## Background
An importer of consumer electronics sells first drones through retail chains, which reopen the price every year. It needs a foldable camera quadcopter for people who have never flown. They will fly it at home and in the garden, bump it into things, and carry it in a small bag. It is a cheap product: cost decides between any two answers that both work.

The maker has presses for plastics and metals, a machine shop, casting, sheet and wire work, board assembly and packing. It also has the usual suppliers of motors, cells, optics, radios and fasteners.

## Goals
- Fly for 15 minutes on a charge, at 7.4 V nominal and 25 W on average.
- Lift at least a third more than its own weight.
- Hold its place indoors without satellite reception.
- Send live pictures to a phone, with a view that can be set from straight ahead to at least 80° down.
- When it drifts into a wall, something other than spinning blades should touch first.
- Survive a fall of 1 m on to a hard floor with no more than a blade to replace, using a small screwdriver.
- Let the user change the battery by hand.
- Stop at once from the handset. A blocked rotor must not overheat anything.

## Constraints
- 100,000 a year.
- Under 250 g ready to fly, the limit of the lightest drone class.
- Ready to fly, with blades turning: within 400 × 350 × 90 mm.
- Folded: within 160 × 120 × 85 mm. Loose items may lie beside it in the bag.
- Dry weather only, but grass and coarse dust are to be expected.
- The handset and charging lead exist. The lead ends in four blades at 3.5 mm pitch.
- Batteries travel by air and must pass the UN 38.3 tests.

**Design reasoning**

## Lift, power and where the rotors go

**1. The mass sets the lift.** The pieces add up to about 241 g, which leaves 9 g below the class limit for leads, solder and the boards' small parts. Hover then takes 0.241 × 9.81 / 4 = 0.59 N a rotor.

**2. Large, slow rotors on geared brushed motors.** Ideal hover power is inversely proportional to rotor diameter. Propellers of 75 mm straight on the motor shafts would need 144/75 = 1.9 times the power of 144 mm ones, and the pack could not last 15 minutes. Brushless motors could turn large propellers directly and would last longer. Each needs a three-phase driver, though, where a brushed motor needs one transistor, so they lose on price.

**3. The drive.** I estimate 7.0 mN m at 5,600 rpm to hover at 230 g, 5 % more torque at 241 g, and 11.5 mN m at 7,200 rpm for 0.93 N of lift.
- An 11-tooth pinion and a 63-tooth gear of module 0.3 reduce by 5.73.
- At 90 % efficiency the motor gives 1.4 mN m at 32,100 rpm in the 230 g hover and 2.2 mN m at 41,200 rpm at full lift. Its free speed is 60,000 rpm.
- It is a 10 × 20 mm coreless motor rated at 2.5 A. The board holds it to 2 A.
- The rotor shaft is 2 mm stainless steel in two oil-soaked bronze bushes. Lift pulls the gear's hub against the nearer bush.

**4. Rotor spacing.** The axes stand 148 mm apart fore and aft, so neighbouring blade circles clear each other by about 3 mm.

## Folding into the bag

**5. Arms on two levels.** The hinges are 50 mm apart lengthwise, and each arm runs 96 mm from its hinge to the pod's nose. Folded outward, the arms would make the craft 50 + 2 × 96 = 242 mm long. Folded inward at one level, they would collide. I set the rear hinges 20.5 mm nearer the belly, so that the folded rear arms pass below the front ones. The rear motor housings are 7 mm deeper, which takes the folded rear blades past the front lugs.

**6. Hinged blades.** A folded pod stands about 57 mm from the middle of the body. With rigid propellers laid lengthwise the craft would be 2 × (57 + 72) = 258 mm long. Each blade therefore turns on a post, and spin pulls it straight. A blade that hits something can also swing back.

**7. An arm that gives way.** The arm's round root is trapped between two lugs on a post. A screw pulls the belly shell's lug against the end of the post, so it cannot clamp the arm. An acetal ring with two sprung teeth holds the arm open with an estimated 0.12 N m. Lift acts along the hinge axis and does not turn the arm. The rotor's reaction is 0.0115 N m, a tenth of what it holds. A knock of about 1.5 N at the pod, in the folding direction, starts to fold the arm and spares the lug.

## Walls and fingers

**8. Slim guards, not rings.** A full ring would be about 160 mm across, larger than the folded craft's 142 × 107 mm, and there would be four to carry. Instead, a polypropylene frame slides on to each pod and reaches 81 mm from the rotor, against 72 mm for the blades. Alone, that frame would lead only where the wall faces within about 33° of the arm's line. Straight ahead, the blade circles would stand 17 mm beyond it; square to the side, 2 mm. So on each side two bars run from its rails to a corner 88 mm from the rotor, which on one side points straight ahead or astern. Both sides are alike, so any guard fits any pod. The bars lie below the blades, and the two brace each other.

## Battery, body and eyes

**9. A sliding pack.** Two 1 Ah pouch cells in series hold 7.4 Wh, and 25 W for 15 minutes takes 6.25 Wh. The cells stand between flat inner walls lined with foam, so swelling does not bulge the case and jam it in its bay. A sprung latch on the lid holds the pack. When pressed, it lands on those walls, 1 mm clear of the cells. The pack's four-pole socket takes both the craft's plug and the charging lead.

**10. Two shells.** The top shell carries the flight board, hinge posts and button. The belly shell carries the video module, the downward camera for position hold, and two lamps. Ten screws close them, four of them through the hinges. Walls are 1.3 mm ABS.

**11. Camera tilt by hand.** A motor would add mass and cost for a view that is set once a flight. A barrel of two identical halves turns through 90° on trunnions, and two O-rings hold it by friction.

**12. Leads.** Two motor wires run along each arm. With two from the lamp board they pass under a foam clamp and round the hinge's sleeve, with a slack loop in the body. Folding unwinds them. Every motor current passes a shunt, and a blocked rotor is switched off after 0.2 s.

## Making
- **Shells, arms, covers, battery case, cradle, button:** injection-moulded ABS. Outer walls have 1° of draft and ribs 0.6°. An arm is symmetrical about its middle line, so one front and one rear mould serve both sides.
- **Blades, hubs, clamp plates:** moulded PA6. The hub needs one side pin for its cross hole.
- **Main gears and detent rings:** moulded acetal. **Guards:** moulded PP. **Lamp lenses:** moulded PC.
- **Pinions:** brass bar, turned and hobbed.
- **Rotor shafts:** headed, knurled, cross-drilled and ground.
- **Pads:** die-cut foam. **Boards:** FR4, etched and reflowed.
- **Bought:** motors, cells, bushes, cameras, video module, connectors, switch, O-rings, lamps and 58 tapping screws.

## Assembly and service
1. The motor's maker presses on the pinion before fitting the rear cap, with an anvil behind the shaft.
2. Press the detent ring and bushes into the arm, and the gear on to its shaft.
3. Push in the motor, drop in the shaft, lay in the leads, lamp board and lens, and screw on the cover.
4. Put the blades on the hub, screw on the clamp plate, slide the hub on the shaft and drive its cross screw.
5. Lay the top shell on its back. Add the button, flight board, camera and arms, and plug in the arms.
6. Hold the belly shell 50 mm off, plug in its leads, and close the body.
7. Slide in the battery and snap on the guards.

A blade is changed by taking off the clamp plate, whose two screws are on the free side. A motor takes longer: open the body to unplug the arm, take off the propeller and the arm's cover with its six screws, and draw the rotor shaft, whose gear lies over the motor.

## Check against the brief
- **15 minutes at 7.4 V and 25 W:** the power is missed by my estimate, and the time is to be tested. At 25 W the flight uses 84 % of the pack's nominal energy. By my estimate, though, 25 W holds up only 230 g. At 241 g hover needs (241/230)^1.5 = 1.07 times the power, which is 27 W and 91 % of the pack. That is above the brief's 25 W, and leads and solder come on top. Before release, 241 - 230 = 11 g and the weight of the leads and solder must come off, first from the 1.3 mm shells and the 1.1 mm arm walls.
- **Lift a third above weight:** to be tested. Four rotors give 4 × 0.93 = 3.7 N against 2.36 N. The centre of mass lies an estimated 7 mm behind the middle of the rotors, so the rear pair carries 55 % and limits level lift to about 1.4 times the weight. That is at 7.4 V. At 6.6 V, where the craft lands, the motors' free speed falls to 53,500 rpm, and the lift left there has still to be worked out.
- **Indoor hold and live pictures:** fitted for, to be tested.
- **View at least 80° down:** met, 90°.
- **Blades not first to touch a wall:** to be tested. With the craft level and its arms open, the guards lead the blades on every side: by 88 - 72 = 16 mm straight ahead or astern, by 86 cos 17° + 2 - 72 = 12 mm square to the side, and by 81 - 72 = 9 mm in an arm's line. The least is 86 cos 29° + 2 - 72 = 5 mm, where a guard's tip and corner touch together. The corners lie up to 21 mm below the blade tips, but still lead when the craft leans 20° toward the wall. A chair leg can pass between tip and corner and reach the blades. So can a door post between two guards, whose corners stand nearly 200 mm apart ahead and astern and 97 mm apart at the sides. They swing back and soften the blow, but can still cut. Both gaps stay open: a bar from tip to corner would close the first, at some weight, and the importer must be asked whether posts count as walls. Tests against a wall from all sides, with the blades turning, must show that it stays off them and that the arms stay open: from straight ahead a corner has a 66 mm lever about the hinge, and 0.12 / 0.066 = 1.8 N starts to fold its arm. The bar behind the corner then carries about 2.2 N, and should buckle at 3.6 N. A front arm knocked back by about 37° brings its guard's side corner into the rear blades, which turn at the same height, so the side bars must be set at a height that clears those blades.
- **1 m fall:** to be tested.
- **Blade by screwdriver, battery by hand:** met. Two cross-recessed screws free the blades, and the latch has 1.6 mm of travel to clear a 0.9 mm catch.
- **Emergency stop and blocked rotor:** provided for, to be tested.
- **Under 250 g:** to be tested on the scales. The pieces add up to about 241 g by their volumes, 4 g of it the guards' side bars. That leaves 9 g for leads, solder and the boards' small parts. At 250 g hover would need (250/230)^1.5 = 1.13 times the power that holds up 230 g, which is 28 W and 96 % of the pack, and level lift would still be about 1.4 times the weight. The guards are also on when the flight is timed.
- **Open size:** met, 367 × 324 × 75 mm with the guards on, against 400 × 350 × 90 mm. The turning blades alone take 343 × 292 mm.
- **Folded size:** met, 142 × 107 × 72 mm with the guards off, against 160 × 120 × 85 mm.
- **Grass and dust:** to be tested. The vented covers keep out only coarse dirt, and nothing is sealed.
- **Charging lead:** the pitch is met, four poles at 3.5 mm. The size of the lead's blades and the order of its poles are not in the brief and must be checked against the socket.
- **UN 38.3:** to be tested. The pack has a fuse and a protection board.
- **100,000 a year:** suited in method, but the output isn't shown: cavities and press hours for 800,000 blades and 400,000 guards are still to be reckoned. The parts are moulded, headed, hobbed, die-cut or bought, and the boards are reflowed.
- **Cost:** not costed; parts, moulds and assembly must be priced before release. Brush wear is the price of the cheap drive, and the motor's maker must still state its life at hover load.

design.py (build123d, millimetres) builds the pieces and their assembly, and ends with product, the parts list, where each made piece names the folder of its shop programs. Its other words: bodies: what moves as one, the first standing still; joins: how the copies of a body hold; joints: a tree, each at 0 in the pose drawn; stops: copies that meet at the end of a range; couples: gears, screws, belts and cables; followers: pushed along until they touch; cables: drawn only; order: each copy with the way it comes from, and how far; show: about six seconds of the product at work; bends: pressed aside as the other moves; limbs: a latch, tab or flap that bends as part of its piece; yearly: how many are made in a year; spec: the ratings, loads, sizes and flows of such a product; drives: what moves each axis; balances: it walks, flies, swims or balances. Part 1 of 3:

FILE: design.py
"""X points to the tail, y to the craft's left and z from its back to its belly."""

import math
from functools import cache

from build123d import *


# ---- Mouldings and screws
DRAFT = 1.0  # outer walls
PIN_DRAFT = 0.6  # ribs, bosses and cored holes
SCREW = 1.4  # tapping screws
PILOT = 1.1
SCREW_CLEAR = 1.6
WELL = 3.0  # takes a screw's head
WELL_FLOOR = 1.2
BOSS = 5.0  # round a well
PILLAR = 3.4  # round a pilot hole
SPIGOT, SPIGOT_HIGH = 2.8, 0.8  # locates one half on the other
CORNER_TIE = (1.2, 4)  # behind a boss's middle and beyond it

# ---- Body; corners are (x, y, radius) in plan and (x, z, radius) from the side
WALL = 1.3
BELLY = 68
BACK = 21.5
WIDEST = 43.5  # the plan holds at this height
EDGE = 1.4  # chamfer round the belly and the lugs
NOSE, TAIL = -66.2, 67.5
FORE_PLAN = [(NOSE, 17.8, 3.5), (-49.5, 24, 4), (-7, 24.5, 6)]
REAR_LUG = [(17, 21.3, 3.5), (17, 38.8, 5), (34.5, 38.8, 5), (34.5, 20.7, 3.5)]
TAIL_HALF = 17.5
FRONT_LUG = [(-43.5, 21, 0), (-37.4, 27, 3), (-32.5, 41, 3), (-16.8, 41, 5), (-16.8, 27, 3), (-11, 21, 0)]  # flares into the body's side
LUG_BLEND = (-36, -18.2, 26.2)  # along the top of its root: from, to, outer edge
FRONT_LUG_TOP, FRONT_LUG_BOTTOM, REAR_LUG_BOTTOM = 49.3, 25.5, 44
TAIL_ROUND = [(57.5, BELLY, 14), (TAIL - 0.4, 60.5, 6)]
CREASE = -3.5  # ahead of it the belly falls toward the nose
NOSE_SLOPE = 2
DECK, DECK_HALF, BEVEL = 64, 18.3, 33  # the lower deck beside the panel, and the angle of its bevel
PANEL = [(-47.5, 16, 3), (9, 16, 0)]
FACET_AT, FACET_FALL = (6, 16, BELLY), (0.28, 0.52)  # blends the bevel into the rear belly
SIDE_PANEL = (-49, -7.5, 55.5, 0.5)  # from, to, top, proud
CROWN = [(-67.5, 17.3, 33.5), (-49.5, 24, 26), (-30, 24.2, 24), (-7, 24.5, 24), (17, 21.3, 24.5), (61, 18.1, 27.3), (69, 17.4, 30)]  # x, half width, lower edge
CROWN_BEVEL = (5, 2.5)  # wide, deep
FOOT_AT, FOOT_TOP = (-42.3, 8.8), 72.4
FLOW_X = -32.6
LAMP_AT, LAMP_SEAT = (-7.2, 20.2), 60
FORE_SLOTS = (-14.3, 16.5, 5)  # middle, length, pitch
VENTS = (20.2, 40, 5.3, 9.8)  # middle, length, pitch across, pitch along
BUMP_AT = (43.6, 11.5)
DISH_X, DISH_R, DISH_DEEP = 50, 12.5, 2.4
LATCH_NOTCH = (51.3, 8.2)
BACK_VENTS = (-18, 14, 3.2)  # middle, length, pitch

# ---- Arm hinges
ARM = 82  # hinge to rotor
SWEEP = 36.5  # of an open arm, from square to the body
FRONT_HINGE, REAR_HINGE = (-25, 33.5, 41), (25, 32, 61.5)  # z: the arm's belly face
FRONT_FOLD, REAR_FOLD = 128.4, 123.5  # until the pod meets the body
HINGE_PLAY = 0.2
POST, POST_IN = 4.6, 1.8  # across, and how far it enters the belly shell
HINGE_SCREW = 1.7
HINGE_SEAT = POST_IN + WELL_FLOOR
STOP_Y, STOP_TIE, STOP_TONGUE = 7.58, 62, 2.2  # the open stop: its face, the angle of its tie ribs, its reach into the top shell
DETENT_R, DETENT_WIDE, DETENT_THICK = 5, 2.2, 0.85  # holds about 0.12 N m, or 1.5 N at the pod
DETENT_TOOTH, DETENT_FLANK, DETENT_PRELOAD, DETENT_PEG = 0.6, 45, 0.15, 1.5
PEG_HOLE = DETENT_PEG - 0.08  # across the flats of a hexagon, which give under the peg and keep the ring in the loose arm

# ---- Arm, along x from its hinge; z from its belly face
ARM_WALL = 1.1
ARM_HALF, ARM_DEEP, ARM_SEAM = 7.5, 7.3, -2.5
ROOT_END = 12.6  # where the cover begins
GATE_FLAT = -7.3  # on the root's round end, so that the gate's mark clears the lug
ROOT_FLOOR, ROOT_WEB, ROOT_WELL, CHANNEL = -3.8, 2, 5.85, 2.3  # the leads pass through a channel into a well; its floor carries the hinge's sleeve
LEAD_CLAMP, LEAD_CLAMP_X = (3.4, 4.2, 3), 11.5  # foam, squeezed by a third over the leads
LENS_X, LENS_LONG, LENS_WIDE = 36, 41, 4.7
ARM_SCREWS = [(37, 5.1), (37, -5.1)]
ARM_SCREW_SEAT, POD_SCREW_SEAT = -1.3, -1.0
POD_SCREWS = [(ARM + i * 9.3, j * 8.5) for i in (1, -1) for j in (1, -1)]
POD_PLAN = [(ARM - 12, 11.2, 2.4), (ARM, 12.5, 70), (ARM + 12, 11.2, 2.4)]
POD_NOSE, POD_NOSE_R, POD_FLOOR, POD_CROWN, POD_DOME = ARM + 15, 30, -17, 6, 40
HOUSING_FROM, HOUSING_FLOOR, HOUSING_TOP = 64, -25.2, 5.2
REAR_DROP = 7  # the rear housings and shafts are so much longer, so that the folded blades pass the front lugs
POD_FOOT = (8.4, 9.6, 13.6)  # long, wide, top
STRIP_Z, STRIP_LONG, STRIP_WIDE, STRIP_THICK, STRIP_PEGS = -4.2, 40, 5, 0.8, 30  # lamp board
STRIP_HOLE, STRIP_LEADS = 1.3, (-18.4, 1.35)

# ---- Rotor drive
MODULE, PINION_TEETH, GEAR_TEETH, SHIFT, BACKLASH = 0.3, 11, 63, 0.3, 0.04
MESH_PLAY = 0.03  # added to the centre distance
MOTOR_X = ARM - MODULE * (PINION_TEETH + GEAR_TEETH) / 2 - MESH_PLAY
MOTOR_D, MOTOR_LONG, MOTOR_SHAFT, MOTOR_SHAFT_OUT, MOTOR_FACE = 10, 20, 1, 6, -2.5  # coreless motor 1020
MOTOR_RIBS, MOTOR_TIGHT = MOTOR_FACE - 0.4, 0.08  # the arm's ribs grip the can from its rear up to this height, with this interference
PINION_Z, PINION_WIDE, PINION_BORE = -1.0, 3.5, MOTOR_SHAFT - 0.01
GEAR_Z, GEAR_WIDE, GEAR_RIM, GEAR_HUB = -0.4, 2.2, 15.4, (4.6, -1.8, 3.0)  # hub: diameter, from, to
SHAFT, SHAFT_HEAD, SHAFT_END = 2.0, (3.0, 0.8), -35
END_FLOAT = 0.4  # between the hub and its bush, with lift holding the gear on the other
JOURNAL, SHAFT_SEAT, SEAT_END = SHAFT - 0.03, SHAFT + 0.04, GEAR_HUB[1] + 0.3  # runs in the bushes; carries the gear
BUSH_D, BUSH_LONG, BUSH_FLANGE, BUSH_RIM = 4, 3, 5, 0.6
GRIP = 0.04  # of a press fit in plastic

# ---- Propeller and guard
PIVOT_R, BLADE_Z = 8.5, -33.5
EYE_D, EYE_THICK, BLADE_POST = 7, 3, 3.2
HUB_TOP, HUB_BOSS, HUB_THICK, HUB_WIDE = HOUSING_FLOOR - BUSH_RIM - END_FLOAT, 4.6, 2.8, EYE_D + 0.4
PLATE_THICK, POST_SEAT = 1.8, 0.5  # the hub's posts enter the clamp plate so far
HUB_SCREW, HUB_PILOT, CROSS_HOLE, CROSS_Z, HUB_ACROSS = 1.2, 1.0, 1.25, -33.3, 6  # a screw crosses hub and shaft between the blades, and carries lift and torque
BLADE_PLAN = [(2.5, -3.2, 0), (11, -7.6, 16), (60.5, -5.3, 4.5), (63.5, 0.5, 10), (63.5, 4.9, 0.6), (14.5, 10.8, 7), (2.5, 3.2, 0)]  # from its pivot; +y trails
BLADE_ROWS = [(0, -5, 5, 6, 1.7), (6, -7.2, 7.6, 15, 1.6), (14, -9, 12, 20, 1.5), (26, -8.6, 11.4, 19, 1.3), (38, -8, 9.9, 17, 1.15), (51, -7.4, 8.2, 15, 1.0), (65, -6.8, 6.5, 13, 0.9)]  # x, from, to, pitch angle, thickness
CAMBER = 0.006
BLADE_SWING = 99  # each way from straight
GUARD_PLAY = 0.15
GUARD_TOP, GUARD_DEEP, GUARD_RAIL, GUARD_REACH, GUARD_TIP = POD_FLOOR - GUARD_PLAY, 3.4, 2.1, 163, -41
GUARD_HALF = (11.4, 8.7)  # over the rails, at the pod and at the bend
GUARD_PADS = [(100, 10, -17.2), (124.5, 9, -17.9), (151, 7.8, -19.1)]  # ejector pads on each rail
GUARD_BAR, GUARD_BAR_ROOTS = (1.8, 2.5, GUARD_TOP - 1.3), [(105, 9.8), (146, 8)]  # wide, high, top; where the side bars leave the rail
GUARD_CORNER = (86, 4)  # where they meet: from the rotor, and across
SEAT_NOSE, SEAT_FLOOR = ARM + 7.8, -22.8  # under the pod the housing's end is square, and keys the guard
COLLAR, CHEEK_END = 7.35, ARM - 3.5  # the guard's cheeks lie along that seat's flats: their inner faces and their ends
GUARD_RIM = (1.5, 1.2)  # wide, high; outside the ledges, and meets the pod if the guard is upside down
LEDGE_Z, LEDGE_OUT = GUARD_TOP - GUARD_DEEP - GUARD_PLAY, (6.75, 8.9)  # the guard slides between three ledges and the pod
LEDGES = [(ARM + 1.5, -90), (SEAT_NOSE - ARM_HALF, 0), (ARM + 1.5, 90)]  # from where on the arm's middle line, and which way
BEAD = [(70.6, 7.15), (71.05, 7.8), (71.3, 7.8), (72.7, 7.15)]  # on each side of the housing; holds at 55 degrees and lets the finger on at 25
FINGER = [(ARM + 1, 7), (CHEEK_END + 1, 7), (CHEEK_END, 7.95), (71.14, 7.95), (70.68, 7.3), (70.3, 7.3), (69.1, 8.05), (69.1, 9.25), (CHEEK_END, 9.25), (ARM + 1, 11)]  # a cheek, and its finger that snaps 0.5 over the bead
GUARD_OFF = 65

# ---- Battery, as it lies when pushed home
VOLTS, BATTERY_OUT = 7.4, 26.5
CASE_WALL, CASE_HALF = 1.2, 12
CASE_FRONT, CASE_HEAD = -4, 56.5
CASE_BOTTOM, CASE_SEAM, CASE_TOP = 32.5, 45.5, 63
CASE_PLAY = 0.3
RAIL_Y, GUIDE_Y = 7.4, CASE_HALF  # ribs in the shells; the guides stand 0.2 off the drafted case
FORE_SCREW, REAR_SCREW = (33.5, 9.1), (64, 8.7)
TRAY_CORE = (2, 4.5)  # across, deep; hollows the feet of the tray's rear bosses
LATCH_ROOT, LATCH_FRONT, LATCH_HALF, LATCH_WING, BARB_X, BARB_HIGH, LATCH_PAD = 32.1, 45, 7.6, 8.5, 48.6, 1.2, 67
LATCH_STEM, LATCH_STROKE = 1.8, 1.6  # the stem's thickness; the pressed latch lands on the walls of the cell box
LID_VENTS = (24.5, 6.6, 4.4)  # middle, pitch along, pitch across
CELL, CELL_X, CELL_GAP = (56, 6.3, 25), 6, 0.1
CELL_TABS, TAB, TAB_OUT, TAB_SLOT = 9.5, (0.3, 4), 1, (1, 5.2)  # from the cell's middle; thick, wide; beyond the board; the board's slot
BOX_FRONT, BOX_END, BOX_HALF, BOX_WALL = 3.8, 60.7, 7.7, 1
BOX_TOP, BOX_STOP = CASE_TOP - CASE_WALL - LATCH_STROKE, CELL_X + CELL[0] + 1.2
PAD, PAD_CORNER = (50, 12, 0.5), 1
SIDE_PAD, END_PAD, EDGE_PAD, EDGE_PAD_X = (52, 23, 1.5), (13, 12, 1.5), (6, 12, 3), (12, 59)  # foam on the cells' faces, ends and free edges
PACK_BOARD, PACK_BOARD_X = (20, 27.8, 1.0), 1.3
CONTACT_Z, CONTACTS, CONTACT_HALF, CONTACT_HIGH = 44.2, (-5.25, -1.75, 1.75, 5.25), 7.25, 6.6  # plus, the cells' tap, thermistor and minus
CONTACT_LEAD_IN = 0.6  # round each slot of the socket

# ---- Boards, cameras and button
BOARD_X, BOARD_Z, BOARD = -27.5, 36, (45, 40, 1.0)
BOARD_HOLES = [(i * 19, j * 16.5) for i in (1, -1) for j in (1, -1)]
MOTOR_SOCKETS = {"front right": (-8, -16.4, 0), "front left": (-8, 16.4, 180), "rear right": (8, -16.4, 0), "rear left": (8, 16.4, 180)}
LEAD_SOCKETS = {"video": (5, 0, 90), "lamps": (11.5, 0, 90)}
SOCKETS = {**MOTOR_SOCKETS, **LEAD_SOCKETS}
XH, PH = (2.5, 12.4, 5.75, 7, 9.8), (2, 9.9, 4.5, 6, 8)  # four-way JST headers: pitch, long, wide, high, and high with the plug
PLUG_X, AERIAL_AT = 19.5, (-20.5, 9.5)
BUTTON_X, BUTTON_D, BUTTON_GAP = -29.5, 7, 0.35
SWITCH_HIGH, SWITCH_TRAVEL = 7, 0.25
VIDEO_X, VIDEO_Z, VIDEO_SCREWS = -15, 59.5, 11.5
FLOW_Z, FLOW_SCREWS, FLOW_LENS = 61.5, 8, 4
MODULE_BOARD = 0.8
CAMERA_AT, CRADLE_R, CRADLE_HALF, CRADLE_WALL = (-57.8, 0, 54), 7.2, 5.5, 1.2
TRUNNION, CHEEK_Y, STOP_R, CAMERA_LENS, CAMERA_SILL = 4, 6.3, 8.5, 6, 49.4
CAMERA_NOTCH = (-53.3, 5.8)
CAMERA_TILT = 90

# ---- The lens hood, which stands out of the nose
HOOD_D, HOOD_OUT = 8.6, 11.2

LOW_SEAM, HIGH_SEAM = (z - ARM_DEEP - HINGE_PLAY for _, _, z in (FRONT_HINGE, REAR_HINGE))
NOSE_SEAM, TAIL_SEAM = 40, 39.5
SEAM = [(-110, NOSE_SEAM, 0), (-62, NOSE_SEAM, 10), (-46, LOW_SEAM, 10), (1, LOW_SEAM, 4), (6, HIGH_SEAM, 4), (44, HIGH_SEAM, 6), (50, TAIL_SEAM, 7), (110, TAIL_SEAM, 0)]
SHELL_SCREWS = [(x, j * y, z) for x, y, z in ((-60.2, 15.8, 52), (-0.3, 19.3, 54), (60.6, 15, TAIL_SEAM)) for j in (1, -1)]  # z: where the shells' bosses meet

# Each arm: its hinge, the way it points when open, and the turn that folds it.
ARMS = {
    "front right": ((FRONT_HINGE[0], -FRONT_HINGE[1], FRONT_HINGE[2]), -90 - SWEEP, FRONT_FOLD),
    "front left": (FRONT_HINGE, 90 + SWEEP, -FRONT_FOLD),
    "rear right": ((REAR_HINGE[0], -REAR_HINGE[1], REAR_HINGE[2]), -90 + SWEEP, -REAR_FOLD),
    "rear left": (REAR_HINGE, 90 - SWEEP, REAR_FOLD),
}
DROP = {name: REAR_DROP if "rear" in name else 0 for name in ARMS}
# Each propeller: its hand, the hub's angle to the arm, and how far each blade has swung.
PROPELLERS = {"front right": ("A", 100, (-3, 5)), "front left": ("B", 92, (0, 18)), "rear right": ("B", 82, (8, 12)), "rear left": ("A", 96, (-8, -4))}

LOW = (Align.CENTER, Align.CENTER, Align.MIN)
HIGH = (Align.CENTER, Align.CENTER, Align.MAX)


# ---------------------------------------------------------------- Drafted shapes
def tan(degrees):
    return math.tan(math.radians(degrees))


def polar(radius, degrees):
    return radius * math.cos(math.radians(degrees)), radius * math.sin(math.radians(degrees))


def both_sides(half):
    """A whole plan from the corners of its +y half."""
    return [*half, *((x, -y, r) for x, y, r in reversed(half) if y)]


def paired(x, y):
    return [(x, y), (x, -y)]


def rectangle(x0, x1, y0, y1, radius=0):
    return [(x0, y0, radius), (x1, y0, radius), (x1, y1, radius), (x0, y1, radius)]


def outline(corners, inset=0.0, z=0.0):
    """The lines and arcs through rounded corners, moved inward by inset."""
    points = [Vector(x, y, z) for x, y, _ in corners]
    way = math.copysign(1, sum(a.cross(b).Z for a, b in zip(points, points[1:] + points[:1])))
    turns = []
    for k, (_, _, radius) in enumerate(corners):
        a, b = (points[k] - points[k - 1]).normalized(), (points[(k + 1) % len(points)] - points[k]).normalized()
        corner = points[k] + Vector(0, 0, way).cross(a + b) * (inset / (1 + a.dot(b)))
        turn = way * a.cross(b).Z / (1 + a.dot(b))
        run = abs(turn) * max(radius - math.copysign(1, turn) * inset, 0.3) if radius else 0
        turns.append((corner - a * run, a, corner + b * run))
    edges = []
    for (start, heading, end), (following, _, _) in zip(turns, turns[1:] + turns[:1]):
        if (end - start).length > 1e-6:
            edges.append(Edge.make_tangent_arc(start, heading, end))
        if (following - end).length > 1e-6:
            edges.append(Edge.make_line(end, following))
    return edges


def wall_between(a, b):
    """The flat or conical face between two edges of outlines that lie one over the other."""
    if a.geom_type == GeomType.LINE:
        return Face(Wire.make_polygon([a @ 0, a @ 1, b @ 1, b @ 0]))
    if math.dist(tuple(a.arc_center)[:2], tuple(b.arc_center)[:2]) > 1e-6:
        return Face.make_surface_from_curves(a, b)
    return Face.revolve(Edge.make_line(a @ 0, b @ 0), math.degrees(a.length / a.radius), Axis(a.arc_center, (a @ 0 - a.arc_center).cross(a % 0)))


def drafted(corners, levels, plane=Plane.XY):
    """A solid through an outline at levels (height, inset)."""
    rims = [outline(corners, inset, z) for z, inset in levels]
    walls = [wall_between(a, b) for lower, upper in zip(rims, rims[1:]) for a, b in zip(lower, upper)]
    return Solid(Shell([Face(Wire(rims[0])), *walls, Face(Wire(rims[-1]))])).transform_shape(plane.reverse_transform)


def leaning(widest, heights, inset=0.0, degrees=DRAFT):
    """Levels of a wall that leans in from the height widest toward the last of heights."""
    way = math.copysign(tan(degrees), heights[-1] - heights[0])
    return [(z, inset + (z - widest) * way) for z in heights]


def chamfered(widest, start, end, edge, inset=0.0):
    """Levels of a drafted wall from start to a chamfered face at end."""
    way, edge = math.copysign(1, end - start), max(edge - 0.6 * inset, 0.2)
    levels = leaning(widest, (start - way * inset, end - way * (inset + edge)), inset)
    return [*levels, (end - way * inset, levels[-1][1] + edge)]


def across(corners, half, inset=0.0):
    """A side outline, drawn out to both sides."""
    return drafted(corners, [(-half, inset), (half, inset)], Plane.XZ)


def rib(x0, x1, y0, y1, tip, root, radius=0):
    """A drafted rib that has these sizes at its tip."""
    return drafted(rectangle(x0, x1, min(y0, y1), max(y0, y1), radius), [(tip, 0), (root, -abs(root - tip) * tan(PIN_DRAFT))])


def pins(places, d, tip, root):
    """Drafted bosses or cored holes that have this diameter at their tips."""
    high, way = abs(root - tip), math.copysign(1, root - tip)
    return [Solid.make_cone(d / 2, d / 2 + high * tan(PIN_DRAFT), high, Plane((x, y, tip), z_dir=(0, 0, way))) for x, y in places]


def corner_ties(places, tip, root):
    """Blocks that join bosses fully to the corners beyond them."""
    back, out = CORNER_TIE
    return [rib(x - back, x + out, y - math.copysign(back, y), y + math.copysign(out, y), tip, root) for x, y in places]


def bores(places, d, z0, z1):
    """Short seats and pin holes, without draft."""
    return [Solid.make_cylinder(d / 2, abs(z1 - z0), Plane((x, y, min(z0, z1)))) for x, y in places]


def pilots(places, mouth, depth, d=PILOT):
    """Drafted holes for tapping screws, sunk from the height mouth; a negative depth sinks them upward."""
    return pins(places, d - 0.04, mouth - depth, mouth + math.copysign(0.05, depth))


def lead_ins(places, d, mouth, way, size=0.3):
    """Chamfers at the mouths of holes that run in along way."""
    return [Solid.make_cone(d / 2 + size, d / 2 - 0.1, size + 0.1, Plane((x, y, mouth), z_dir=(0, 0, way))) for x, y in places]


def screw_well(place, meet, skin):
    """The hollows of a boss that takes a screw's head: spigot seat, clearance hole and well."""
    seat = meet + SPIGOT_HIGH
    return [*bores([place], SPIGOT + 0.15, meet - 1, seat), *bores([place], SCREW_CLEAR, seat, skin), *pins([place], WELL, seat + WELL_FLOOR, skin)]


# ---------------------------------------------------------------- Body
def hull_plan(lugs):
    return both_sides([*FORE_PLAN, *(REAR_LUG if lugs else [(x, y, 0) for x, y, _ in (REAR_LUG[0], REAR_LUG[-1])]), (TAIL, TAIL_HALF, 0)])


def tail_profile(front):
    return [(front, 10, 0), (TAIL + 0.5, 10, 0), *reversed(TAIL_ROUND), (front, BELLY, 0)]


def under_seam():
    return across([*SEAM, (110, -20, 0), (-110, -20, 0)], 90)


@cache
def belly_skin(inset=0.0):
    """The belly shell as one solid; with inset, that far inside it."""
    sloped = Location((CREASE, 0, 0)) * Location((0, 0, BELLY), (0, -NOSE_SLOPE, 0)) * Location((-CREASE, 0, -BELLY))
    deck = [(-30, 0, 0), (30, 0, 0), (30, DECK - (30 - DECK_HALF) * tan(BEVEL), 0), (DECK_HALF, DECK, 0), (-DECK_HALF, DECK, 0), (-30, DECK - (30 - DECK_HALF) * tan(BEVEL), 0)]
    facet = Plane(FACET_AT, z_dir=(-FACET_FALL[0], FACET_FALL[1], 1)).offset(-inset)
    with BuildPart() as roof:
        add(Solid.make_box(18.5 - inset, 60, 70, Plane((CREASE + inset, -30, 5))))
        for plane in (facet, Plane((facet.origin.X, -facet.origin.Y, facet.origin.Z), z_dir=(facet.z_dir.X, -facet.z_dir.Y, facet.z_dir.Z))):
            split(bisect_by=plane, keep=Keep.BOTTOM)
        add(Solid.make_box(70, 100, 70, Plane((CREASE + 18.5, -50, 5))))
        add(sloped * drafted(deck, [(-80, inset), (12, inset)], Plane.YZ))
        add(sloped * drafted(both_sides(PANEL), [(DECK - 3, inset - 0.4), (BELLY - 0.8 - inset * 0.6, inset + 0.6), (BELLY - inset, inset + 1.5 - inset * 0.25)]))
    with BuildPart() as skin:
        plan = hull_plan(True)
        plan = [(x + 3, y - math.copysign(0.3, y), r) if x == TAIL else (x, y, r) for x, y, r in plan]
        add(drafted(plan, leaning(WIDEST, (30 - inset, BELLY + 2), inset)))
        add(across(tail_profile(-80), 60, inset), mode=Mode.INTERSECT)
        crown = [f for f in skin.faces() if abs(f.normal_at().Y) < 1e-3 and f.center().X > -20 and f.normal_at().Z > 0 and abs(f.center().Y) < 1]
        rim = [e for f in crown for e in f.edges() if abs(e.center().Y) > 10 and e.center().X > FORE_PLAN[-1][0] and e.center().Z > 31]
        chamfer(rim, EDGE - 0.55 * inset)
        add(roof.part, mode=Mode.INTERSECT)
        for side in (1, -1):
            add(drafted([(x, side * (y - 2 * inset * (not r)), r) for x, y, r in FRONT_LUG], chamfered(LOW_SEAM, 30, FRONT_LUG_TOP, EDGE, inset)))
        add(Solid.make_sphere(DISH_R + inset, Plane((DISH_X, 0, BELLY - DISH_DEEP + DISH_R))), mode=Mode.SUBTRACT)
        for x, y in paired(*FOOT_AT):
            steps = [(FOOT_TOP - 2, 0.5), (FOOT_TOP - 1.9, 1.1), (FOOT_TOP - 0.4, 1.3), (FOOT_TOP, 1.7)] if not inset else [(FOOT_TOP - 2 - inset * 0.6, 0.5 + inset)]
            add(drafted(rectangle(x - 4.2, x + 4.2, y - 5, y + 5, 2.4), [(DECK - 4, inset - 0.2), *steps]))
        with Locations((FLOW_X, 0, DECK)):
            Cone(5 - inset, 4.6 - inset, 4.8 - inset, align=LOW)
    return skin.part


@cache
def top_skin(inset=0.0):
    """The top shell as one solid, up past its seam; with inset, that far inside it."""
    wide, deep = CROWN_BEVEL
    lift = 1.15 * inset
    sections = [Wire.make_polygon([(x, y, h) for h, y, _ in both_sides([(60, half + wide, 0), (z + deep + lift, half + wide, 0), (z - deep + lift, half - wide, 0)])]) for x, half, z in CROWN]
    plan = [*FORE_PLAN, *((x, y, 0) for x, y, _ in (REAR_LUG[0], REAR_LUG[-1])), (TAIL - EDGE, TAIL_HALF + 0.1, 0), (TAIL, TAIL_HALF - EDGE, 0)]
    with BuildPart() as skin:
        add(drafted(both_sides(plan), leaning(WIDEST, (HIGH_SEAM + 2 + inset, BACK - 2), inset)))
        add(Solid.make_loft(sections, ruled=True), mode=Mode.INTERSECT)
        add(drafted(both_sides([(10, 21.6, 0), *REAR_LUG, (41, 19.9, 0)]), [(z, i + 0.17) for z, i in chamfered(HIGH_SEAM, HIGH_SEAM + 1, REAR_LUG_BOTTOM, 0.8, inset)]))
        for side in (1, -1):
            add(drafted([(x, side * (y - 2 * inset * (not r)), r) for x, y, r in FRONT_LUG], chamfered(LOW_SEAM, LOW_SEAM + 1, FRONT_LUG_BOTTOM, EDGE, inset)))
    return skin.part


def arm_windows():
    """The room that each arm sweeps in its lug. One end stops the open arm; the folded one stops before the other, with its pod against the body."""
    windows = []
    for (x, y, z), heading, fold in ARMS.values():
        fold += math.copysign(2, fold)
        way = math.copysign(ARM_HALF + 0.03, fold)
        first, last = Vector(*polar(way, heading - 90)), Vector(*polar(way, heading + fold + 90))
        fan = [first, first + Vector(*polar(13, heading)), Vector(*polar(19, heading + fold / 2)), last + Vector(*polar(13, heading + fold)), last]
        windows.append(drafted([(x + p.X, y + p.Y, 0) for p in fan], leaning(z + ARM_SEAM, (z - ARM_DEEP - 2, z + HINGE_PLAY), degrees=PIN_DRAFT)))
    return windows


def hinge_frames():
    """For each hinge: its place in plan, the side of its open stop, and the heights of the arm's belly face and of the shells' seam."""
    return [(Location((x, y, 0), (0, 0, heading)), -math.copysign(1, fold), z, z - ARM_DEEP - HINGE_PLAY) for (x, y, z), heading, fold in ARMS.values()]


def stop_block(at, side, tip, root, inset=0.0):
    start = math.copysign(1.5, -at.position.X)
    return at * rib(start + inset, 9, side * (STOP_Y + inset), side * 16, tip, root)


def battery_bay():
    """The tail's opening for the battery's head and its latch."""
    x, half = LATCH_NOTCH
    wide = CASE_HALF + 0.05
    return drafted(both_sides([(x, half, 0), (CASE_HEAD, half, 0), (CASE_HEAD, wide, 0), (TAIL + 4, wide, 0)]), leaning(BELLY, (TAIL_SEAM - 1, BELLY + 1), degrees=PIN_DRAFT))


def camera_notch():
    x, half = CAMERA_NOTCH
    return drafted(both_sides([(NOSE - 3, half, 0), (x, half, 4.2)]), leaning(DECK, (NOSE_SEAM - 1, DECK), degrees=PIN_DRAFT))


def cheeks(root):
    """The two ribs that carry the camera's trunnions."""
    x, _, z = CAMERA_AT
    return [rib(x - 4.5, x + 4.5, side * CHEEK_Y, side * (CHEEK_Y + WALL), z, root) for side in (1, -1)]


def trunnion_seat():
    return Solid.make_cylinder(TRUNNION / 2 + 0.08, 20, Plane((CAMERA_AT[0], -10, CAMERA_AT[2]), z_dir=(0, 1, 0)))


def belly_wells():
    """The screw wells of the belly shell."""
    return [*(w for x, y, z in SHELL_SCREWS for w in pins([(x, y)], WELL, z + SPIGOT_HIGH + WELL_FLOOR, BELLY + 1)), *(w for (x, y, z), _, _ in ARMS.values() for w in pins([(x, y)], 3.5, z + HINGE_SEAT, z + 10))]


@cache
def make_belly_shell():
    video_screws, flow_screws, lamps = paired(VIDEO_X, VIDEO_SCREWS), paired(FLOW_X, FLOW_SCREWS), paired(*LAMP_AT)
    with BuildPart() as inside:
        for x, y, z in SHELL_SCREWS:
            add(rib(x - BOSS / 2, x + BOSS / 2, y - math.copysign(BOSS / 2, y), y + math.copysign(9, y), z, BELLY, BOSS / 2 - 0.1))
        for at, side, z, seam in hinge_frames():
            add(at * pins([(0, 0)], POST + 2.8, z + 0.02, z + 9)[0])  # the detent ring presses the arm against this sleeve
            add([stop_block(at, side, seam, z + 9), at * Rot(0, 0, side * STOP_TIE) * rib(0, 10, -0.8, 0.8, z + 0.3, z + 9)])
        add(pins(video_screws, PILLAR, VIDEO_Z + MODULE_BOARD, BELLY))
        add(pins(flow_screws, PILLAR, FLOW_Z + MODULE_BOARD, BELLY))
        add(pins(lamps, 5.2, LAMP_SEAT, BELLY))
        add(cheeks(BELLY))
        for side in (1, -1):  # rails and side guides for the battery
            add(rib(1, 41, side * RAIL_Y, side * (RAIL_Y + WALL), CASE_TOP + CASE_PLAY, BELLY))
            add(rib(4, 54, side * GUIDE_Y, side * (GUIDE_Y + WALL), CASE_TOP - 4, BELLY))
        add(rib(BARB_X + 0.3, LATCH_NOTCH[0] + 1, -5, 5, CASE_TOP + CASE_PLAY, BELLY))  # the latch's catch
        add(belly_skin(WALL / 2), mode=Mode.INTERSECT)
    with BuildPart() as tongues:  # the stops bear on the top shell's lugs too
        add([stop_block(at, side, seam - STOP_TONGUE, seam + 0.1, 0.1) for at, side, _, seam in hinge_frames()])
        add(top_skin(WALL + 0.1), mode=Mode.INTERSECT)
    with BuildPart() as shell:
        add(belly_skin())
        x0, x1, top, proud = SIDE_PANEL
        for side in (1, -1):
            add(drafted([(x0, side * 23.4, 0), (x1, side * 23.9, 0), (x1, side * (24.5 + proud), 0), (x0, side * (24 + proud), 0)], [*leaning(WIDEST, (30, top - 0.5)), (top, 0.5)]))
            start, end, foot = LUG_BLEND
            add(drafted([(side * y, z, 0) for y, z in ((foot + 0.2, FRONT_LUG_TOP - 0.2), (foot - 2.2, FRONT_LUG_TOP + 2.2), (foot - 2.2, FRONT_LUG_TOP - 0.2))], [(start, 0), (end, 0)], Plane.YZ))
        add(belly_skin(WALL), mode=Mode.SUBTRACT)
        add(under_seam(), mode=Mode.SUBTRACT)
        add(arm_windows(), mode=Mode.SUBTRACT)
        add([inside.part, tongues.part])
        with Locations((FLOW_X, 0, DECK + 4.8)):
            Cone(3.6, 3.3, 1.2, align=LOW)
        with Locations(*((x, y, BELLY) for x, y in paired(*BUMP_AT))):
            Cone(1.7, 1.2, 1.3, align=LOW)
        with Locations((FOOT_AT[0], 0, BELLY - 1.8)):
            Cone(1.1, 0.7, 1.2, align=LOW)
        add([battery_bay(), camera_notch(), trunnion_seat()], mode=Mode.SUBTRACT)
        for x, y, z in SHELL_SCREWS:
            add(screw_well((x, y), z, BELLY + 1), mode=Mode.SUBTRACT)
        for (x, y, z), _, _ in ARMS.values():
            add([*bores([(x, y)], POST + 0.1, z, z + POST_IN), *bores([(x, y)], HINGE_SCREW + 0.2, z, z + HINGE_SEAT), *lead_ins([(x, y)], POST + 0.1, z, 1)], mode=Mode.SUBTRACT)
        add(belly_wells(), mode=Mode.SUBTRACT)
        add(pilots(video_screws, VIDEO_Z + MODULE_BOARD, -4.2), mode=Mode.SUBTRACT)
        add(pilots(flow_screws, FLOW_Z + MODULE_BOARD, -3.8), mode=Mode.SUBTRACT)
        add(pins(lamps, 3.05, LAMP_SEAT, BELLY), mode=Mode.SUBTRACT)  # LED 3 mm
        add(bores([(FLOW_X, 0)], FLOW_LENS + 0.3, DECK, FOOT_TOP), mode=Mode.SUBTRACT)
        middle, length, pitch = FORE_SLOTS
        with BuildSketch(Plane.XY.offset(BELLY)):
            with Locations((middle, 0)), GridLocations(1, pitch, 1, 4):
                SlotOverall(length, 1.1)
            middle, length, pitch, step = VENTS
            with Locations((middle, 0)), GridLocations(step, pitch, 4, 5):
                Rectangle(7.4, 1.2)
        extrude(amount=-2.6, mode=Mode.SUBTRACT)
        with BuildSketch(Plane.XY.offset(BELLY)):
            with Locations((middle, 0)), GridLocations(1, pitch, 1, 5):
                SlotOverall(length, 2.3)
        extrude(amount=-0.3, mode=Mode.SUBTRACT)
    return shell.part


def detent_teeth(angles, base):
    """Radial teeth that hang from the height base."""
    tip = 0.35
    root = tip + DETENT_TOOTH / tan(DETENT_FLANK)
    tooth = drafted([(-root, base, 0), (-tip, base - DETENT_TOOTH, 0), (tip, base - DETENT_TOOTH, 0), (root, base, 0)], [(DETENT_R - DETENT_WIDE / 2, 0), (DETENT_R + DETENT_WIDE / 2, 0)], Plane.YZ)
    return [Rot(0, 0, angle) * tooth for angle in angles]


def top_bay():
    return rib(TAIL - 12, TAIL + 4, -CASE_HALF - 0.15, CASE_HALF + 0.15, CASE_BOTTOM - CASE_PLAY, TAIL_SEAM + 2)


def lug_floor(x):
    return FRONT_LUG_BOTTOM if x < 0 else REAR_LUG_BOTTOM


def hinge_core(x, y, d=2.2, deep=7):  # hollows the foot of a hinge post
    return pins([(x, y)], d, lug_floor(x) + deep, lug_floor(x) - 1)


@cache
def make_top_shell():
    posts = [(BOARD_X + x, y) for x, y in BOARD_HOLES]
    with BuildPart() as ties:  # join the screw pillars to the wall
        for x, y, _ in SHELL_SCREWS:
            add(rib(x - 1.1, x + 1.1, y, y + math.copysign(6, y), HIGH_SEAM, BACK))
        add(under_seam(), mode=Mode.INTERSECT)
    with BuildPart() as inside:
        add(ties.part)
        for x, y, z in SHELL_SCREWS:
            add(pins([(x, y)], PILLAR, z, BACK))
        for at, side, _, seam in hinge_frames():  # the detent's track, and ribs that tie it to the post and the wall
            add(at * pins([(0, 0)], 2 * DETENT_R + 1.2, seam, seam - 9)[0])
            add(at * pins([(0, 0)], 2 * DETENT_R - 1.4, seam - 9, seam + 1)[0], mode=Mode.SUBTRACT)
            add(at * Rot(0, 0, side * STOP_TIE) * rib(-DETENT_R, DETENT_R, -0.7, 0.7, seam - 0.7, seam - 9))
            add(at * Rot(0, 0, side * STOP_TIE) * rib(DETENT_R, 13, -0.7, 0.7, seam - STOP_TONGUE - 0.3, seam - 9))
        for x, y in paired(*FRONT_HINGE[:2]):
            add(rib(x - 2.5, x + 2.5, y + math.copysign(DETENT_R - 0.2, y), y + math.copysign(9, y), LOW_SEAM - 1, FRONT_LUG_BOTTOM))
        add(pins(posts, PILLAR, BOARD_Z, BACK))
        add(cheeks(BACK))
        add(pins([(BUTTON_X, 0)], BUTTON_D + 2.6, BACK + 3, BACK))
        for side in (1, -1):  # rails and side guides for the battery
            add(rib(0, TAIL, side * RAIL_Y, side * (RAIL_Y + WALL), CASE_BOTTOM - CASE_PLAY, BACK))
            add(rib(4, 54, side * GUIDE_Y, side * (GUIDE_Y + WALL), CASE_BOTTOM + 4, BACK))
        add(top_skin(WALL / 2), mode=Mode.INTERSECT)
    with BuildPart() as shell:
        add(top_skin())
        add(top_skin(WALL), mode=Mode.SUBTRACT)
        add(under_seam(), mode=Mode.INTERSECT)
        add(inside.part)
        add(rib(NOSE + 0.2, NOSE + WALL - 0.05, -CAMERA_NOTCH[1], CAMERA_NOTCH[1], CAMERA_SILL, NOSE_SEAM))  # the sill under the lens
        add(top_bay(), mode=Mode.SUBTRACT)
        for x, y, z in SHELL_SCREWS:
            add(bores([(x, y)], SPIGOT, z, z + SPIGOT_HIGH))
            add(pilots([(x, y)], z + SPIGOT_HIGH, 4.8), mode=Mode.SUBTRACT)
        for (x, y, z), heading, fold in ARMS.values():
            add(pins([(x, y)], POST - 0.1, z + POST_IN, lug_floor(x) + WALL / 2))
            add([*pilots([(x, y)], z + POST_IN, 6, 0.8 * HINGE_SCREW), *hinge_core(x, y)], mode=Mode.SUBTRACT)
            notches = detent_teeth([heading + turn + half for turn in (0, fold) for half in (0, 180)], z - ARM_DEEP + DETENT_PRELOAD)
            add([Pos(x, y) * notch for notch in notches], mode=Mode.SUBTRACT)
        add(pilots(posts, BOARD_Z, 4), mode=Mode.SUBTRACT)
        add([trunnion_seat(), *bores([(BUTTON_X, 0)], BUTTON_D + 0.4, BACK - 1, BACK + 4)], mode=Mode.SUBTRACT)
        middle, length, pitch = BACK_VENTS
        with BuildSketch(Plane.XY.offset(BACK - 1)):
            with Locations((middle + 3, 0)), GridLocations(1, pitch, 1, 7):
                SlotOverall(length - 2, 1.2)
        extrude(amount=3, mode=Mode.SUBTRACT)
    return shell.part


def make_power_button():
    flange, tip = BACK + 3, BOARD_Z - SWITCH_HIGH - BUTTON_GAP
    with BuildPart() as button:
        add(pins([(0, 0)], BUTTON_D, BACK - 0.7, flange))
        chamfer(button.edges().sort_by(Axis.Z)[0], 0.4)
        add(bores([(0, 0)], BUTTON_D + 2.4, flange, flange + 1))
        add(pins([(0, 0)], BUTTON_D - 2.3, BACK + 0.6, flange + 1.5), mode=Mode.SUBTRACT)
        add(pins([(0, 0)], 2.2, tip, BACK))
    return button.part


# ---------------------------------------------------------------- Camera
def cradle_openings():
    """The bores for the lens and for the lead."""
    return [Solid.make_cylinder(d / 2, HOOD_OUT - 3, Plane((way * (CRADLE_R - 2.6), 0, 0), z_dir=(way, 0, 0))) for d, way in ((CAMERA_LENS + 0.1, -1), (2.4, 1))]


def make_cradle_half():
    peg, socket = (2.2, 4.4), (2.2, -4.4)
    with BuildPart() as half:
        Cone(CRADLE_R, CRADLE_R - CRADLE_HALF * tan(DRAFT), CRADLE_HALF, align=LOW)
        fillet(half.edges().sort_by(Axis.Z)[-1], 1)
        with BuildSketch():  # the stop
            with Locations(Rot(0, 0, 45) * Pos(STOP_R - 1.1, 0)):
                SlotCenterToCenter(2.2, 2)
        extrude(amount=2.5)
        with BuildSketch():  # the lens hood
            Polygon((0, 0), (0, HOOD_D / 2), (0.7 - HOOD_OUT, HOOD_D / 2), (-HOOD_OUT, HOOD_D / 2 - 0.7), (-HOOD_OUT, 0), align=None)
        revolve(axis=Axis.X, revolution_arc=180)
        add(pins([(0, 0)], 2 * (CRADLE_R - CRADLE_WALL) - 0.1, CRADLE_HALF - CRADLE_WALL, -1), mode=Mode.SUBTRACT)
        add(pins([peg, socket], PILLAR, 0, CRADLE_HALF - 0.6))
        add(rib(0.2, 1.2, -6.2, 6.2, 2, CRADLE_HALF - 0.6))  # backs the camera
        add(bores([(0, 0)], TRUNNION, CRADLE_HALF, CHEEK_Y + 1.6))
        add(bores([peg], 1.4, -2, 0))
        add(bores([socket], 1.4 - GRIP, 0, 2.5), mode=Mode.SUBTRACT)
        add(cradle_openings(), mode=Mode.SUBTRACT)
    return half.part


def make_front_camera():
    with BuildPart() as camera:
        with Locations((-2.1, 0, 0)):
            Box(4.4, 8.4, 8)
        with Locations(Location((-4.3, 0, 0), (0, -90, 0))):
            Cylinder(CAMERA_LENS / 2, HOOD_OUT - 4.7, align=LOW)
        with Locations(Location((0.4 - HOOD_OUT, 0, 0), (0, 90, 0))):
            Cone(2.2, 1, 0.7, align=LOW, mode=Mode.SUBTRACT)
    return camera.part


def make_friction_ring():  # O-ring 4 x 1
    with BuildPart() as ring:
        Torus(TRUNNION / 2 + 0.5, 0.5)
    return ring.part


def make_flow_camera():
    with BuildPart() as camera:
        Box(9, 2 * FLOW_SCREWS + 4, MODULE_BOARD, align=LOW)
        with Locations(*paired(0, FLOW_SCREWS)):
            Hole(SCREW_CLEAR / 2)
        Box(7, 7, 3.6, align=LOW)
        Cylinder(FLOW_LENS / 2, 8.4, align=LOW)
        with Locations((0, 0, 7.2)):
            Sphere(1.9)
    return camera.part


def make_flow_ribbon():
    with BuildPart() as ribbon:
        with BuildSketch(Plane.XZ):
            Polygon((4.5, 0.4), (7, 0.4), (9, 2), (24, 2), (25.5, -0.2), (25.75, -0.2), (24.1, 2.2), (8.9, 2.2), (6.9, 0.6), (4.5, 0.6), align=None)
        extrude(amount=4, both=True)
    return ribbon.part


def make_video_module():
    with BuildPart() as module:
        Box(22, 2 * VIDEO_SCREWS + 5, MODULE_BOARD, align=LOW)
        with Locations(*paired(0, VIDEO_SCREWS)):
            Hole(SCREW_CLEAR / 2)
        with Locations((1, 0, 0)):
            Box(13, 15, 1.8, align=HIGH)  # radio under its shield
        with Locations((8, 0, MODULE_BOARD)):
            Box(3.5, 11, 1, align=LOW)  # socket for the ribbon
        with Locations((-8.5, 0, 0), (8, 11, 0)):
            Box(4, 5.5, 2.5, align=HIGH)  # sockets for camera and flight board
    return module.part


def make_belly_lamp():  # LED 3 mm
    with BuildPart() as lamp:
        Cylinder(1.9, 1, align=LOW)
        Cylinder(1.5, 3.66, align=LOW)
        with Locations((0, 0, 3.66)):
            Sphere(1.5)
        Box(3, 0.5, 4, align=HIGH)
    return lamp.part


# ---------------------------------------------------------------- Arm
def beam_plan():
    return both_sides([(-ARM_HALF, ARM_HALF, ARM_HALF), (MOTOR_X, ARM_HALF, 0)])


def pod_plan():
    return both_sides([*POD_PLAN, (POD_NOSE, 0, POD_NOSE_R)])


@cache
def arm_skin(drop, inset=0.0):
    housing = both_sides([(HOUSING_FROM, ARM_HALF, 1.5), (ARM + ARM_HALF, ARM_HALF, ARM_HALF)])
    with BuildPart() as skin:
        add(drafted(beam_plan(), chamfered(ARM_SEAM, ARM_SEAM, -ARM_DEEP, 0.5, inset)))
        add(drafted(housing, chamfered(ARM_SEAM, ARM_SEAM, HOUSING_FLOOR - drop, 1, inset)))
        add(drafted(rectangle(ARM - 4, SEAT_NOSE, -ARM_HALF, ARM_HALF, 1.2), chamfered(ARM_SEAM, ARM_SEAM, SEAT_FLOOR, 0.3, inset)))  # the guard's seat
        add(drafted(pod_plan(), chamfered(ARM_SEAM, ARM_SEAM, POD_FLOOR, 0.6, inset)))
    return skin.part


def motor_vents(floor):
    return [rib(MOTOR_X + x - 0.6, MOTOR_X + x + 0.6, side * 5.4, side * 9, floor + 6.5, floor - 1) for x in (-2.6, 2.6) for side in (1, -1)]


def round_housing(solid):
    return [Location((x, 0, 0), (0, 0, angle)) * solid for x, angle in LEDGES]


def ledge_windows(inner=LEDGE_OUT[0]):
    """The openings in the pod's floor through which the core forms the ledges."""
    return round_housing(rib(inner, LEDGE_OUT[1] + 0.05, -2.25, 2.25, LEDGE_Z, POD_FLOOR + 2))


def root_pockets(more=0.0):
    return [rib(7.8 - more, ROOT_END - 1.2 + more, side * (CHANNEL + 1.3 - more), side * (6.1 + more), -1.6 + more, -ARM_DEEP - 1) for side in (1, -1)]


def pod_cores(more=0.0):
    """The hollows under the pod's screw bosses."""
    return pins([(x, y + math.copysign(0.4, y)) for x, y in POD_SCREWS], 1.6 + 2 * more, POD_FLOOR + 5 + more, POD_FLOOR - 1)


def arm_hollows(floor):
    """What is cored from the arm's back: the hinge's bore, the detent's recess and peg holes, pockets and the lower bush's seat."""
    recess = pins([(0, 0)], 2 * DETENT_R + DETENT_WIDE + 0.4, ROOT_FLOOR - ROOT_WEB, -ARM_DEEP - 1)[0]
    pads = rib(-1.3, 1.3, -ARM_HALF, ARM_HALF, DETENT_THICK - ARM_DEEP, ROOT_FLOOR)
    peg_hole = drafted([(*polar(PEG_HOLE / math.sqrt(3), 60 * k), 0) for k in range(6)], [(-ARM_DEEP, 0), (ROOT_FLOOR, 0)])
    return [
        recess - pads - pins([(0, 0)], POST + 2.5, -ARM_DEEP - 2, ROOT_FLOOR), *(Pos(x, y) * peg_hole for x, y in paired(0, DETENT_R)),
        *lead_ins(paired(0, DETENT_R), DETENT_PEG + 0.05, DETENT_THICK - ARM_DEEP, 1, 0.2),
        *pins([(0, 0)], POST + 0.15, 0.5, -ARM_DEEP - 1), *lead_ins([(0, 0)], POST + 0.3, -ARM_DEEP, 1), *root_pockets(), *pod_cores(),
        *bores([(ARM, 0)], BUSH_D - GRIP, floor - 1, floor + BUSH_LONG), *lead_ins([(ARM, 0)], BUSH_D, floor, 1, 0.2),
    ]


def arm(drop):
    floor, rear = HOUSING_FLOOR - drop, MOTOR_FACE - MOTOR_LONG
    pegs = [(LENS_X + i * STRIP_PEGS / 2, 0) for i in (1, -1)]
    root_block = rib(-ARM_HALF - 1, ROOT_END, -ARM_HALF - 1, ARM_HALF + 1, 0.1, -ARM_DEEP - 1)
    with BuildPart() as root:
        add(drafted(beam_plan(), chamfered(ARM_SEAM, ARM_SEAM, 0, 1.2)))
        add(root_block, mode=Mode.INTERSECT)
    with BuildPart() as inside:
        add(rib(HOUSING_FROM - 2.5, ARM, -0.5, 0.5, MOTOR_RIBS, floor))  # four ribs grip the motor's can from end to end
        add(rib(MOTOR_X - 0.5, MOTOR_X + 0.5, -ARM_HALF - 0.6, ARM_HALF + 0.6, MOTOR_RIBS, floor))
        add([*bores([(MOTOR_X, 0)], MOTOR_D - MOTOR_TIGHT, rear, 0), *pins([(MOTOR_X, 0)], MOTOR_D - 2, floor, 0)], mode=Mode.SUBTRACT)
        add(lead_ins([(MOTOR_X, 0)], MOTOR_D, MOTOR_RIBS, -1), mode=Mode.SUBTRACT)
        add(pins([(ARM, 0)], BUSH_D + 2, ARM_SEAM, floor))
        add(pins(POD_SCREWS, 4.2, ARM_SEAM, POD_FLOOR))
        add(corner_ties([(x, y) for x, y in POD_SCREWS if x > ARM], ARM_SEAM, POD_FLOOR))
        add(pins(ARM_SCREWS, PILLAR, ARM_SEAM, -ARM_DEEP))
        add(pins(pegs, 2.4, STRIP_Z, -ARM_DEEP))
        add([root_block, *round_housing(rib(5.5, 6.6, -2.6, 2.6, POD_FLOOR + ARM_WALL, floor))])
        for x in (20, 55):
            for side in (1, -1):
                add(rib(x - 0.5, x + 0.5, side * 5.2, side * ARM_HALF, ARM_SEAM, -ARM_DEEP))
        add(arm_skin(drop, ARM_WALL / 2), mode=Mode.INTERSECT)
        split(bisect_by=Plane.XY.offset(ARM_SEAM), keep=Keep.BOTTOM)
    with BuildPart() as whole:
        add(arm_skin(drop))
        add(arm_skin(drop, ARM_WALL), mode=Mode.SUBTRACT)
        add([inside.part, root.part])
        add(across([(-9, 1, 0), (GATE_FLAT + 0.06, 1, 0), (GATE_FLAT, ARM_SEAM, 0), (GATE_FLAT + 0.1, -ARM_DEEP - 1, 0), (-9, -ARM_DEEP - 1, 0)], ARM_HALF), mode=Mode.SUBTRACT)
        add(pins([(0, 0)], 2 * ROOT_WELL, ROOT_FLOOR, 1), mode=Mode.SUBTRACT)
        add(drafted(both_sides([(3, 4.6, 0), (8.5, CHANNEL, 0), (ROOT_END + 2, CHANNEL, 0)]), [(ROOT_FLOOR, 0), (1, -0.06)]), mode=Mode.SUBTRACT)
        add(pins([(0, 0)], POST + 2.8, 0, ROOT_FLOOR - 0.5))
        add(bores(pegs, STRIP_HOLE - 0.2, STRIP_Z, STRIP_Z + STRIP_THICK))
        for side in (1, -1):
            add(drafted([(x, side * y, 0) for x, y in ((BEAD[0][0], 6.6), *BEAD, (BEAD[-1][0], 6.6))], leaning(POD_FLOOR, (POD_FLOOR + 0.7, LEDGE_Z), degrees=PIN_DRAFT)))
            for x in (20, 55):  # tongues locate the cover
                add(Solid.make_box(1, 1.05, 0.9, Plane((x - 0.5, side * 5.725 - 0.525, ARM_SEAM))))
        add(round_housing(rib(6.4, LEDGE_OUT[1] - 0.02, -2.18, 2.18, LEDGE_Z - 1.8, LEDGE_Z)))
        add([*arm_hollows(floor), *motor_vents(floor), *ledge_windows()], mode=Mode.SUBTRACT)
        add([*bores([(ARM, 0)], BUSH_D - GRIP, ARM_SEAM - BUSH_LONG, 0), *lead_ins([(ARM, 0)], BUSH_D, ARM_SEAM, -1, 0.2), *pins([(ARM, 0)], SHAFT + 1.2, floor, ARM_SEAM)], mode=Mode.SUBTRACT)
        add(pilots(POD_SCREWS, ARM_SEAM, 4.5), mode=Mode.SUBTRACT)
        add(pilots(ARM_SCREWS, ARM_SEAM, 3.6), mode=Mode.SUBTRACT)
    return whole.part


@cache
def make_front_arm():
    return arm(0)


@cache
def make_rear_arm():
    return arm(REAR_DROP)

@cache
def cover_skin(foot, inset=0.0):
    block = rectangle(HOUSING_FROM - 0.5, ARM - 2, -ARM_HALF, ARM_HALF, 1.5)
    with BuildPart() as skin:
        add(drafted(pod_plan(), [*leaning(ARM_SEAM, (ARM_SEAM - inset, 2 - 0.4 * inset), inset), (6.5 - 0.4 * inset, 4 + inset)]))
        with Locations((ARM, 0, POD_CROWN - POD_DOME)):
            Sphere(POD_DOME - inset, rotation=(90, 0, 0), mode=Mode.INTERSECT)
        add(drafted(beam_plan(), chamfered(ARM_SEAM, ARM_SEAM, 0, 1.2, inset)))
        add(drafted(block, chamfered(ARM_SEAM, ARM_SEAM, HOUSING_TOP, 2, inset)))
        if foot:
            long, wide, top = POD_FOOT
            steps = [(top - 2, 0.6), (top - 1.9, 1.2), (top - 0.4, 1.4), (top, 1.8)] if not inset else [(top - 2 - 0.6 * inset, 0.6 + inset)]
            add(drafted(rectangle(ARM - long / 2, ARM + long / 2, -wide / 2, wide / 2, 2.2), [(3, inset), *steps]))
    return skin.part


def cover_wells():
    return [*pins(POD_SCREWS, WELL, POD_SCREW_SEAT, POD_CROWN), *pins(ARM_SCREWS, WELL - 0.1, ARM_SCREW_SEAT, 1)]


def arm_cover(foot):
    with BuildPart() as inside:
        add(pins([*POD_SCREWS, *ARM_SCREWS], BOSS - 0.1, ARM_SEAM, POD_CROWN))
        add(rib(HOUSING_FROM, MOTOR_X - 3.7, -0.7, 0.7, MOTOR_FACE + 0.3, HOUSING_TOP))  # keeps the motor down
        add(cover_skin(foot, ARM_WALL / 2), mode=Mode.INTERSECT)
    with BuildPart() as cover:
        add(cover_skin(foot))
        add(cover_skin(foot, ARM_WALL), mode=Mode.SUBTRACT)
        add(inside.part)
        add([*cover_wells(), *bores([*POD_SCREWS, *ARM_SCREWS], SCREW_CLEAR, ARM_SEAM, 0)], mode=Mode.SUBTRACT)
        with BuildSketch(Plane.XY.offset(ARM_SEAM)):
            Polygon(*((x, y) for x, y, _ in both_sides([(-9, 9, 0), (ROOT_END + 0.15, 9, 0), (ROOT_END + 0.15, CHANNEL - 0.1, 0), (9.6, CHANNEL - 0.1, 0), (8, 0, 0)])[::-1]), align=None)  # leaves a tongue over the leads
            with Locations((LENS_X, 0)):
                SlotOverall(LENS_LONG, LENS_WIDE)
            for k in range(4):
                SlotArc(Edge.make_circle(3.5, Plane((MOTOR_X, 0, 0)), 90 * k + 32, 90 * k + 58), 1.1)
            for side in (1, -1):
                SlotArc(Edge.make_three_point_arc((ARM - 4.2, side * 7.7), (ARM, side * 7.9), (ARM + 4.2, side * 7.7)), 1.1)
            for x, half in ((6.3, 2.8), (9.8, 4.8)):
                SlotArc(Edge.make_three_point_arc((ARM + x - 0.2, -half), (ARM + x, 0), (ARM + x - 0.2, half)), 1.1)
            if not foot:
                with Locations((ARM, 0)):
                    Circle(1.3)
        extrude(amount=POD_CROWN + 4, mode=Mode.SUBTRACT)
        with BuildSketch():  # the crease at the root
            Polygon((13, 2.5), (11, 0), (13, -2.5), (13.8, -2.2), (12, 0), (13.8, 2.2), align=None)
        extrude(amount=-0.2, mode=Mode.SUBTRACT)
    return cover.part


@cache
def make_front_cover():
    return arm_cover(False)


@cache
def make_rear_cover():
    return arm_cover(True)


def foam_pad(long, wide, thick):
    with BuildPart() as pad:
        with BuildSketch():
            RectangleRounded(long, wide, PAD_CORNER)
        extrude(amount=thick)
    return pad.part


def make_lead_clamp():
    return foam_pad(*LEAD_CLAMP)


def make_lamp_lens():
    with BuildPart() as lens:
        with BuildSketch(Plane.XY.offset(-ARM_WALL)):  # flange
            SlotOverall(LENS_LONG + 2, LENS_WIDE + 1.4)
            with Locations(*((x - LENS_X, y) for x, y in ARM_SCREWS)):
                Circle(BOSS / 2 + 0.15, mode=Mode.SUBTRACT)
        extrude(amount=-1)
        with BuildSketch(Plane.XY.offset(-ARM_WALL)):
            SlotOverall(LENS_LONG - 0.2, LENS_WIDE - 0.2)
        extrude(amount=ARM_WALL)
        with BuildSketch(Plane.XY.offset(-ARM_WALL - 1)):  # cored, for an even wall
            SlotOverall(LENS_LONG - 10, LENS_WIDE - 2.2)
        extrude(amount=1, mode=Mode.SUBTRACT)
        add(pins([(i * (STRIP_LONG / 2 - 1.5), 0) for i in (1, -1)], 1.8, STRIP_Z + STRIP_THICK, -ARM_WALL - 0.5))  # feet hold the lamp board down
    return lens.part


def make_lamp_board():
    with BuildPart() as board:
        Box(STRIP_LONG, STRIP_WIDE, STRIP_THICK, align=LOW)
        with GridLocations(STRIP_PEGS, 1, 2, 1):
            Hole(STRIP_HOLE / 2)
    return board.part


def make_detent_ring():
    with BuildPart() as ring:
        with BuildSketch():
            Circle(DETENT_R + DETENT_WIDE / 2)
            Circle(DETENT_R - DETENT_WIDE / 2, mode=Mode.SUBTRACT)
        extrude(amount=DETENT_THICK)
        add(detent_teeth((0, 180), 0))
        add(bores(paired(0, DETENT_R), DETENT_PEG, DETENT_THICK, ARM_DEEP + ROOT_FLOOR - 0.1))
        chamfer(ring.faces().group_by(Axis.Z)[-1].edges(), 0.2)
    return ring.part


def side_bars():
    """Two bars on each side of the guard. They meet in a corner that touches a wall before the blades do."""
    (wide, high, top), (reach, across_corner) = GUARD_BAR, GUARD_CORNER
    out, half = polar(reach, 90 - SWEEP)  # one side's corner points straight ahead or astern
    bars = pins(paired(ARM + out, half), across_corner, top, top - high)
    for x, y in GUARD_BAR_ROOTS:
        long, angle = math.hypot(ARM + out - x, half - y), math.degrees(math.atan2(half - y, ARM + out - x))
        for side in (1, -1):
            bars.append(Location((x, side * y, 0), (0, 0, side * angle)) * rib(0, long, -wide / 2, wide / 2, top, top - high))
    return bars


def guard_underside():
    """The inner line of the guard's rails, from the pod to the tip."""
    return [(ARM - 2, GUARD_TOP - GUARD_DEEP, 0), (POD_NOSE, GUARD_TOP - GUARD_DEEP, 0), (125, GUARD_TOP - GUARD_DEEP - 0.6, 400), (GUARD_REACH - 4.6, GUARD_TOP - GUARD_DEEP - 2, 5), (GUARD_REACH - 2.8, GUARD_TIP + 3, 0)]
